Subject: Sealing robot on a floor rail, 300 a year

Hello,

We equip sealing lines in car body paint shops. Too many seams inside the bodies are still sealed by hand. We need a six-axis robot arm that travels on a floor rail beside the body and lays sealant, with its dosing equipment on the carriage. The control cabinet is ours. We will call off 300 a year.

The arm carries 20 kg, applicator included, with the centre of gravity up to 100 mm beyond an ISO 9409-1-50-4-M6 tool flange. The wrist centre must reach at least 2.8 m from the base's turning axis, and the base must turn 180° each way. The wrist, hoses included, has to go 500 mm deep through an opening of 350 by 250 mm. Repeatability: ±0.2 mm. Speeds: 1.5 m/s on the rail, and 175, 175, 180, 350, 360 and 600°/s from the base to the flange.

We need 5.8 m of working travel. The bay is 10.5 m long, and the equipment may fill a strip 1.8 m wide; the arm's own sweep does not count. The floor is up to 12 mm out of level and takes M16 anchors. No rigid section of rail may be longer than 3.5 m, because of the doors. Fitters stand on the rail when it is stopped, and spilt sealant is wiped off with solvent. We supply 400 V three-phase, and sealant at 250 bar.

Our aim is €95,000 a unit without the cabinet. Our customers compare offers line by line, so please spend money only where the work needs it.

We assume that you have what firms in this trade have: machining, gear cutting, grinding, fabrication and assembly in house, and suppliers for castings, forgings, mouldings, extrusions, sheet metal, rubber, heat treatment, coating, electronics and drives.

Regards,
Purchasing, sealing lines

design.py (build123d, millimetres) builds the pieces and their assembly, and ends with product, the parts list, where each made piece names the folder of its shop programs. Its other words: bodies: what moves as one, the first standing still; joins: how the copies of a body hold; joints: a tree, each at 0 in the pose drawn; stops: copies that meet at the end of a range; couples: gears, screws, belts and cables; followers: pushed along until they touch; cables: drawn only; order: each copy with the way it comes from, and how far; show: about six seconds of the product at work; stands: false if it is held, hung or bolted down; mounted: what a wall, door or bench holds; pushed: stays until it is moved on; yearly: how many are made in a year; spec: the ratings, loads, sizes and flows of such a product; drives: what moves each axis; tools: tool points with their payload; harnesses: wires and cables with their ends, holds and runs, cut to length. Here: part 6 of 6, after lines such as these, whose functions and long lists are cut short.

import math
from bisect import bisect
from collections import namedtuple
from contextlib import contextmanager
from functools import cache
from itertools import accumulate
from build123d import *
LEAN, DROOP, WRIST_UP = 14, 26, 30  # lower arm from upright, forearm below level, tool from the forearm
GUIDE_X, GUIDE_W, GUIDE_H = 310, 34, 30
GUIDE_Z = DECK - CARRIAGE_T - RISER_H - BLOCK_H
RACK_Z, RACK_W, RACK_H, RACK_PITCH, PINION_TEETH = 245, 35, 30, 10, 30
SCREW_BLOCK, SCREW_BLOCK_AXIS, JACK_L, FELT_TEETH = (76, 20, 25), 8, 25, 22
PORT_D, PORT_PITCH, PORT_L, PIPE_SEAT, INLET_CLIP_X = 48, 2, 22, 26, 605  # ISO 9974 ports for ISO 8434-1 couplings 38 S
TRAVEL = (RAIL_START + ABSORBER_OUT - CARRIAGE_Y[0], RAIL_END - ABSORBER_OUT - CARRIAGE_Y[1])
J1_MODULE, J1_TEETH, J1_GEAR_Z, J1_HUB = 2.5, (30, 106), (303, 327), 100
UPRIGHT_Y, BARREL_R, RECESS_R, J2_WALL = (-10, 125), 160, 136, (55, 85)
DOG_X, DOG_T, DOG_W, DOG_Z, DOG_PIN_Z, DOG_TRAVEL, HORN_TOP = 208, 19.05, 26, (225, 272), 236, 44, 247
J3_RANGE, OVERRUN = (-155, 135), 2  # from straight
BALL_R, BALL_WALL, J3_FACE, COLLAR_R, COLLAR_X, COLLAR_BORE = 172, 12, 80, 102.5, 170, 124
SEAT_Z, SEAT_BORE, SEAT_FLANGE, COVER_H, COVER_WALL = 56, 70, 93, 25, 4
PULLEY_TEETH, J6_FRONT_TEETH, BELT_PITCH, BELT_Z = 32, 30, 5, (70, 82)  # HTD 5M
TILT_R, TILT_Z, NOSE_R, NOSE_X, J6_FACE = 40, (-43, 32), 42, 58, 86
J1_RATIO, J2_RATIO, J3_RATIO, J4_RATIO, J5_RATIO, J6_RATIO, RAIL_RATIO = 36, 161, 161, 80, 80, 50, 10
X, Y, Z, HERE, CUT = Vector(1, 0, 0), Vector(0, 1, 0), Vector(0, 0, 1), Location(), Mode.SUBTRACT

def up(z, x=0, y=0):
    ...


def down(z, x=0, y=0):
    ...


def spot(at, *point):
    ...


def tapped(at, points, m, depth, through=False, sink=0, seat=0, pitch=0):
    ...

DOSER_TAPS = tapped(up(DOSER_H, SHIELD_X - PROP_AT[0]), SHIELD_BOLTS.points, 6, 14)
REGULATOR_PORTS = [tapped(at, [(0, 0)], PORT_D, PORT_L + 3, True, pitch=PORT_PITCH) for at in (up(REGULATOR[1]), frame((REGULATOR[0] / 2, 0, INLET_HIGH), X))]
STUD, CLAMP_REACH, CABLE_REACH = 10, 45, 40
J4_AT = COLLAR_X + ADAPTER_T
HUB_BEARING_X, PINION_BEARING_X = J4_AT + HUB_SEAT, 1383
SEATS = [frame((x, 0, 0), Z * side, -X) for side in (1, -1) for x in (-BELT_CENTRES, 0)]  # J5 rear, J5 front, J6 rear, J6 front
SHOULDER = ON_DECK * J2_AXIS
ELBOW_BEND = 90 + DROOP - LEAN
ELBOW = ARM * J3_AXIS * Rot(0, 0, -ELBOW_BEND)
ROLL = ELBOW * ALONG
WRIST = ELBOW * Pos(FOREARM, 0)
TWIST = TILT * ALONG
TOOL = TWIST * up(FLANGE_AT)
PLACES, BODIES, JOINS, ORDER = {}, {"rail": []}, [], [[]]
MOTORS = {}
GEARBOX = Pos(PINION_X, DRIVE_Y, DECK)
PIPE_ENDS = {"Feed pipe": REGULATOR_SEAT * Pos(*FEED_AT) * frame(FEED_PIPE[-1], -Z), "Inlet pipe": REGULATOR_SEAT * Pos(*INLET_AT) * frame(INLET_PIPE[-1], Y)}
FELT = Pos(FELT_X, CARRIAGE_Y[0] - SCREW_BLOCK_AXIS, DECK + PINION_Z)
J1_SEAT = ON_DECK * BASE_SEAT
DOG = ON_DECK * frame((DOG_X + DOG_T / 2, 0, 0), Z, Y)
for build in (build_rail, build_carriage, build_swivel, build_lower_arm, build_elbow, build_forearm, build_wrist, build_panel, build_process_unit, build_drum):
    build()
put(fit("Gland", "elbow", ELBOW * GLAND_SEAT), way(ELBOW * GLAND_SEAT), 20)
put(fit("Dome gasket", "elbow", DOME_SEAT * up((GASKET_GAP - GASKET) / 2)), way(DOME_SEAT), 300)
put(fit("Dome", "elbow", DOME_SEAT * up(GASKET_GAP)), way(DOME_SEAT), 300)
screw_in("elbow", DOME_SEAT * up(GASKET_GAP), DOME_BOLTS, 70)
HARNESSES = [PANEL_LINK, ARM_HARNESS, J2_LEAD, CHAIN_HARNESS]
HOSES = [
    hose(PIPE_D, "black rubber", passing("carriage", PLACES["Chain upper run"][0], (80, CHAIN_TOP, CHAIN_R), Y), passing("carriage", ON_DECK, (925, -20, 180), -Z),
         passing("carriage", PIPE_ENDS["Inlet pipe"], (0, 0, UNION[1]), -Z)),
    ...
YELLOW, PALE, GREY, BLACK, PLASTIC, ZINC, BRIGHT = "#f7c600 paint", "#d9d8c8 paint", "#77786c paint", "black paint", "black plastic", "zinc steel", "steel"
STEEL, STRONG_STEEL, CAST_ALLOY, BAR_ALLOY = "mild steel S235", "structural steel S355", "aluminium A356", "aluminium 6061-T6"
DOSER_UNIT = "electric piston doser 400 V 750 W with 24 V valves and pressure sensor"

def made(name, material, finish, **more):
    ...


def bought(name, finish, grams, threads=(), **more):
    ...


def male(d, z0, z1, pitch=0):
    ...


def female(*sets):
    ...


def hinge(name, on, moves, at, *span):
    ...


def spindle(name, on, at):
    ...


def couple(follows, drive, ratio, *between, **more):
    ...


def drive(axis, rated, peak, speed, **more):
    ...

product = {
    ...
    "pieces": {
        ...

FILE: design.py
        "Lead plug": bought("hybrid cable plug M23, 12 pins, 630 V 28 A", "#e8e4d8 plastic", 120, female(tapped(down(5), [(0, 0)], 28, 11, pitch=1))),
        "Post plate": made("Post plate", STEEL, GREY),
        "Post": made("Post", STEEL, GREY),
        "Chain arm": made("Chain arm", STEEL, GREY),
        "Boom": made("Boom", STEEL, GREY),
        "Shelf": made("Shelf", STEEL, GREY),
        "Shelf leg": made("Shelf leg", STEEL, GREY),
        "Post cap": made("Post cap", STEEL, GREY),
        "Cable clamp 5": bought("hinged cable clamp 5 with M6 stud", PLASTIC, 45, male(6, -STUD, 0)),
        "Doser cylinder": bought(DOSER_UNIT, "stainless steel", 16000),
        "Doser drive": bought(DOSER_UNIT, BLACK, 9000, female(DOSER_TAPS)),
        "Shield": made("Shield", STEEL, ZINC),
        "Regulator": bought("sealant pressure regulator, 250 bar, ports M48x2", "blackened steel", 5000, female(*REGULATOR_PORTS)),
        "Stud coupling": bought("cutting-ring stud coupling 38 S, M48x2 with FKM seal, 315 bar", ZINC, 900, male(PORT_D, -PORT_L, 0, PORT_PITCH)),
        "Pipe clip": bought("pipe clip 38 with M8 stud", PLASTIC, 110, male(8, -STUD, 0)),
        "Inlet clip": bought("hinged pipe clip 38 with short M8 stud", PLASTIC, 90, male(8, -STUD, 0)),
        "Feed pipe": made("Feed pipe", STEEL, BLACK),
        "Inlet pipe": made("Inlet pipe", STEEL, BLACK),
        "Pipe union": bought("cutting-ring union 38 S with hose tail, 315 bar", ZINC, 800),
        "Drum floor": made("Drum floor", "stainless steel 304", "stainless steel"),
        "Saddle end": made("Saddle end", "stainless steel 304", "stainless steel"),
        "Saddle side": made("Saddle side", "stainless steel 304", "stainless steel"),
        "Drum shell": made("Drum shell", "stainless steel 304", "stainless steel"),
        "Drum lid": made("Drum lid", "stainless steel 304", "stainless steel"),
        "Drum back": made("Drum back", "stainless steel 304", "stainless steel"),
        "Rating plate": made("Rating plate", "aluminium 5052-H32", BLACK),
        "Dome gasket": made("Dome gasket", "rubber", "black rubber"),
        "Dome": made("Dome", CAST_ALLOY, YELLOW),
        "Washer M6": {"bought": "ISO7089 M6"},
        "Washer M8": {"bought": "ISO7089 M8"},
        "Washer M10": {"bought": "ISO7089 M10"},
        "Screw M3x6": {"bought": "ISO4762 M3x6"},
        "Screw M4x10": {"bought": "ISO4762 M4x10"},
        "Screw M4x12": {"bought": "ISO4762 M4x12"},
        "Screw M4x16": {"bought": "ISO4762 M4x16"},
        "Screw M4x25": {"bought": "ISO4762 M4x25"},
        "Screw M5x10": {"bought": "ISO4762 M5x10"},
        "Screw M5x12": {"bought": "ISO4762 M5x12"},
        "Screw M5x16": {"bought": "ISO4762 M5x16"},
        "Screw M5x25": {"bought": "ISO4762 M5x25"},
        "Screw M6x12": {"bought": "ISO4762 M6x12"},
        "Screw M6x16": {"bought": "ISO4762 M6x16"},
        "Screw M6x20": {"bought": "ISO4762 M6x20"},
        "Screw M6x25": {"bought": "ISO4762 M6x25"},
        "Screw M6x35": {"bought": "ISO4762 M6x35"},
        "Screw M6x45": {"bought": "ISO4762 M6x45"},
        "Screw M6x70": {"bought": "ISO4762 M6x70"},
        "Screw M8x16": {"bought": "ISO4762 M8x16"},
        "Screw M8x20": {"bought": "ISO4762 M8x20"},
        "Screw M8x25": {"bought": "ISO4762 M8x25"},
        "Screw M8x30": {"bought": "ISO4762 M8x30"},
        "Screw M8x40": {"bought": "ISO4762 M8x40"},
        "Screw M8x85": {"bought": "ISO4762 M8x85"},
        "Screw M10x20": {"bought": "ISO4762 M10x20"},
        "Screw M10x30": {"bought": "ISO4762 M10x30"},
        "Screw M10x35": {"bought": "ISO4762 M10x35"},
        "Screw M10x40": {"bought": "ISO4762 M10x40"},
        "Screw M12x25": {"bought": "ISO4762 M12x25"},
        "Screw M12x35": {"bought": "ISO4762 M12x35"},
        "Screw M12x40": {"bought": "ISO4762 M12x40"},
        "Screw M12x50": {"bought": "ISO4762 M12x50"},
        "Screw M16x45": {"bought": "ISO4762 M16x45"},
        "Screw M16x60": {"bought": "ISO4762 M16x60"},
    },
    "bodies": BODIES,
    "joins": JOINS,
    # The ranges are the arm's own; toward the rear, the controller keeps it clear of the process unit. J3's is counted from the lower arm, not from the horizontal.
    "joints": [
        {"name": "rail", "type": "slide", "on": "rail", "moves": "carriage", "at": [-GUIDE_X, 0, GUIDE_Z + GUIDE_H / 2], "axis": Y, "range": TRAVEL},
        hinge("J1", "carriage", "turret", J1_SEAT * up(50), -180, 180),
        hinge("J2", "turret", "lower arm", SHOULDER * up(J2_WALL[1] + 50), LEAN - 135, LEAN + 90),
        hinge("J3", "lower arm", "elbow", ELBOW * up(J3_FACE), *(ELBOW_BEND + end for end in J3_RANGE)),
        hinge("J4", "elbow", "forearm", ROLL * up(J4_AT + 15), -200, 200),
        hinge("J5", "forearm", "tilt", WRIST, -140 - WRIST_UP, 140 - WRIST_UP),
        hinge("J6", "tilt", "flange", TWIST * up(NOSE_X + 15), -450, 450),
        {"name": "J1 dog", "type": "slide", "on": "carriage", "moves": "stop dog", "at": spot(DOG, 0, 0, DOG_PIN_Z), "axis": Y, "range": [-DOG_TRAVEL, DOG_TRAVEL]},
        spindle("rail pinion", "carriage", GEARBOX),
        spindle("felt wheel", "carriage", FELT * up(RACK_H / 2)),
        spindle("J1 input", "carriage", J1_SEAT * up(50)),
        spindle("J4 input", "elbow", ROLL * down(J4_AT)),
        spindle("J5 tube", "forearm", ROLL * down(HUB_BEARING_X)),
        spindle("J6 shaft", "forearm", ROLL * down(HUB_BEARING_X)),
        *(spindle(name, "forearm", WRIST * at * up(SEAT_Z)) for name, at in zip(("J5 cross shaft", "J5 input", "J6 rear cross shaft", "J6 front cross shaft"), SEATS)),
        spindle("J6 input", "tilt", TWIST * up(NOSE_X)),
        *(spindle(axis + " rotor", on, MOTORS[axis][1]) for axis, on in (("rail", "carriage"), ("J1", "turret"), ("J2", "turret"), ("J3", "lower arm"), ("J4", "elbow"), ("J5", "elbow"), ("J6", "elbow"))),
    ],
    "stops": [*({"joint": "rail", "at": end, "between": ["Carriage-1", f"Shock absorber-{k}"]} for end, k in zip(TRAVEL, (1, 3))),
              *({"joint": "J1 dog", "at": side * DOG_TRAVEL, "between": ["Stop dog-1", "Dog guide-1"]} for side in (-1, 1))],
    "followers": [{"joint": "J1 dog", "between": ["Stop dog-1", "Striker-1"], "pushed": True}],
    "couples": [
        couple("rail pinion", "rail", 360 / (PINION_TEETH * RACK_PITCH), "Rail pinion-1", "Rack-1", unit=True),
        couple("felt wheel", "rail", 360 / (FELT_TEETH * RACK_PITCH), "Felt wheel-1", "Rack-1"),
        couple("rail rotor", "rail pinion", RAIL_RATIO, "Rail gearbox input-1", "Rail gearbox output-1", unit=True),
        couple("J1 input", "J1", -J1_RATIO + 1, "J1 reducer input-1", "J1 reducer case-1", unit=True),
        couple("J1 rotor", "J1 input", J1_TEETH[1] / J1_TEETH[0] * J1_RATIO / (J1_RATIO - 1), "J1 pinion-1", "J1 centre gear-1"),
        couple("J2 rotor", "J2", -J2_RATIO, "J2 reducer input-1", "J2 reducer case-1", unit=True),
        couple("J3 rotor", "J3", J3_RATIO, "J3 reducer input-1", "J3 reducer case-1", unit=True),
        couple("J4 input", "J4", J4_RATIO, "J4 reducer input-1", "J4 reducer output-1", unit=True),
        couple("J4 rotor", "J4 input", 1, "Wrist motor gear-1", "J4 input gear-1"),
        couple("J5 input", "J5", -J5_RATIO, "J5 reducer input-1", "J5 reducer output-1", unit=True),
        couple("J5 cross shaft", "J5 input", 1, "Pulley-2", "Pulley-1", belt="Belt-1"),
        couple("J5 tube", "J5 cross shaft", -1, "Tube mitre gear-1", "Large mitre gear-1"),
        couple("J5 rotor", "J5 tube", 1, "Wrist motor gear-2", "J5 tube gear-1"),
        couple("J6 input", "J6", -J6_RATIO, "J6 reducer input-1", "J6 reducer output-1", unit=True),
        couple("J6 front cross shaft", "J6 input", -1, "Small mitre gear-3", "Small mitre gear-4"),
        couple("J6 rear cross shaft", "J6 front cross shaft", J6_FRONT_TEETH / PULLEY_TEETH, "Pulley-3", "J6 front pulley-1", belt="J6 belt-1"),
        couple("J6 shaft", "J6 rear cross shaft", -1, "Small mitre gear-1", "Small mitre gear-2"),
        couple("J6 rotor", "J6 shaft", 1, "Wrist motor gear-3", "J6 shaft gear-1"),
    ],
    # The wrist is coupled: the J5 and J6 rotors also make one turn for each turn of J4, and J6's front cross shaft one for each turn of J5, of which its pulleys bring 30/32 to the rotor.
    # Rated: the motor's torque x ratio x 0.8 (cycloidal), 0.7 (strain wave) or 0.9 (rack), or the reducer's own rating if that is less.
    "drives": [drive("rail", 1900, 5500, 1500), drive("J1", 1960, 4900, 175), drive("J2", 3090, 7800, 175), drive("J3", 1350, 3900, 180),
               drive("J4", 130, 390, 350), drive("J5", 44, 96, 360, **{"with": "J4"}), drive("J6", 21, 44, 600, **{"with": "J5"})],
    "tools": [{"on": "Tool flange-1", "at": TOOL.position, "payload_kg": 20}],  # the applicator is part of it
    "harnesses": HARNESSES,
    "cables": HOSES,
    "order": ORDER[0],
    "show": [{"move": {"rail": 700, "J1": 25, "J2": -18, "J3": 30, "J5": -70}, "seconds": 1.5},
             {"move": {"rail": 2000, "J1": -20, "J2": -30, "J3": 44, "J4": 35, "J5": -85, "J6": 120}, "seconds": 2},
             {"move": {"rail": 1200, "J1": -40, "J2": 10, "J3": 25, "J4": -60, "J5": 60, "J6": -90}, "seconds": 1.5},
             {"move": {"rail": 0, "J1": 0, "J2": 0, "J3": 0, "J4": 0, "J5": 0, "J6": 0}, "seconds": 1.5}],
    "stands": False,
    "mounted": [f"{piece}-{k + 1}" for piece in ("Sleeper", "Long sleeper") for k in range(len(PLACES[piece]))],
    "spec": {"grams": 540_000 + 1_930_000, "volts": 400,
             "flows": [{"of": "sealant", "bar": 250, "in": spot(PIPE_ENDS["Inlet pipe"], 0, 0, 40), "out": spot(PIPE_ENDS["Feed pipe"], 0, 0, 40), "bore": 15}]},
}
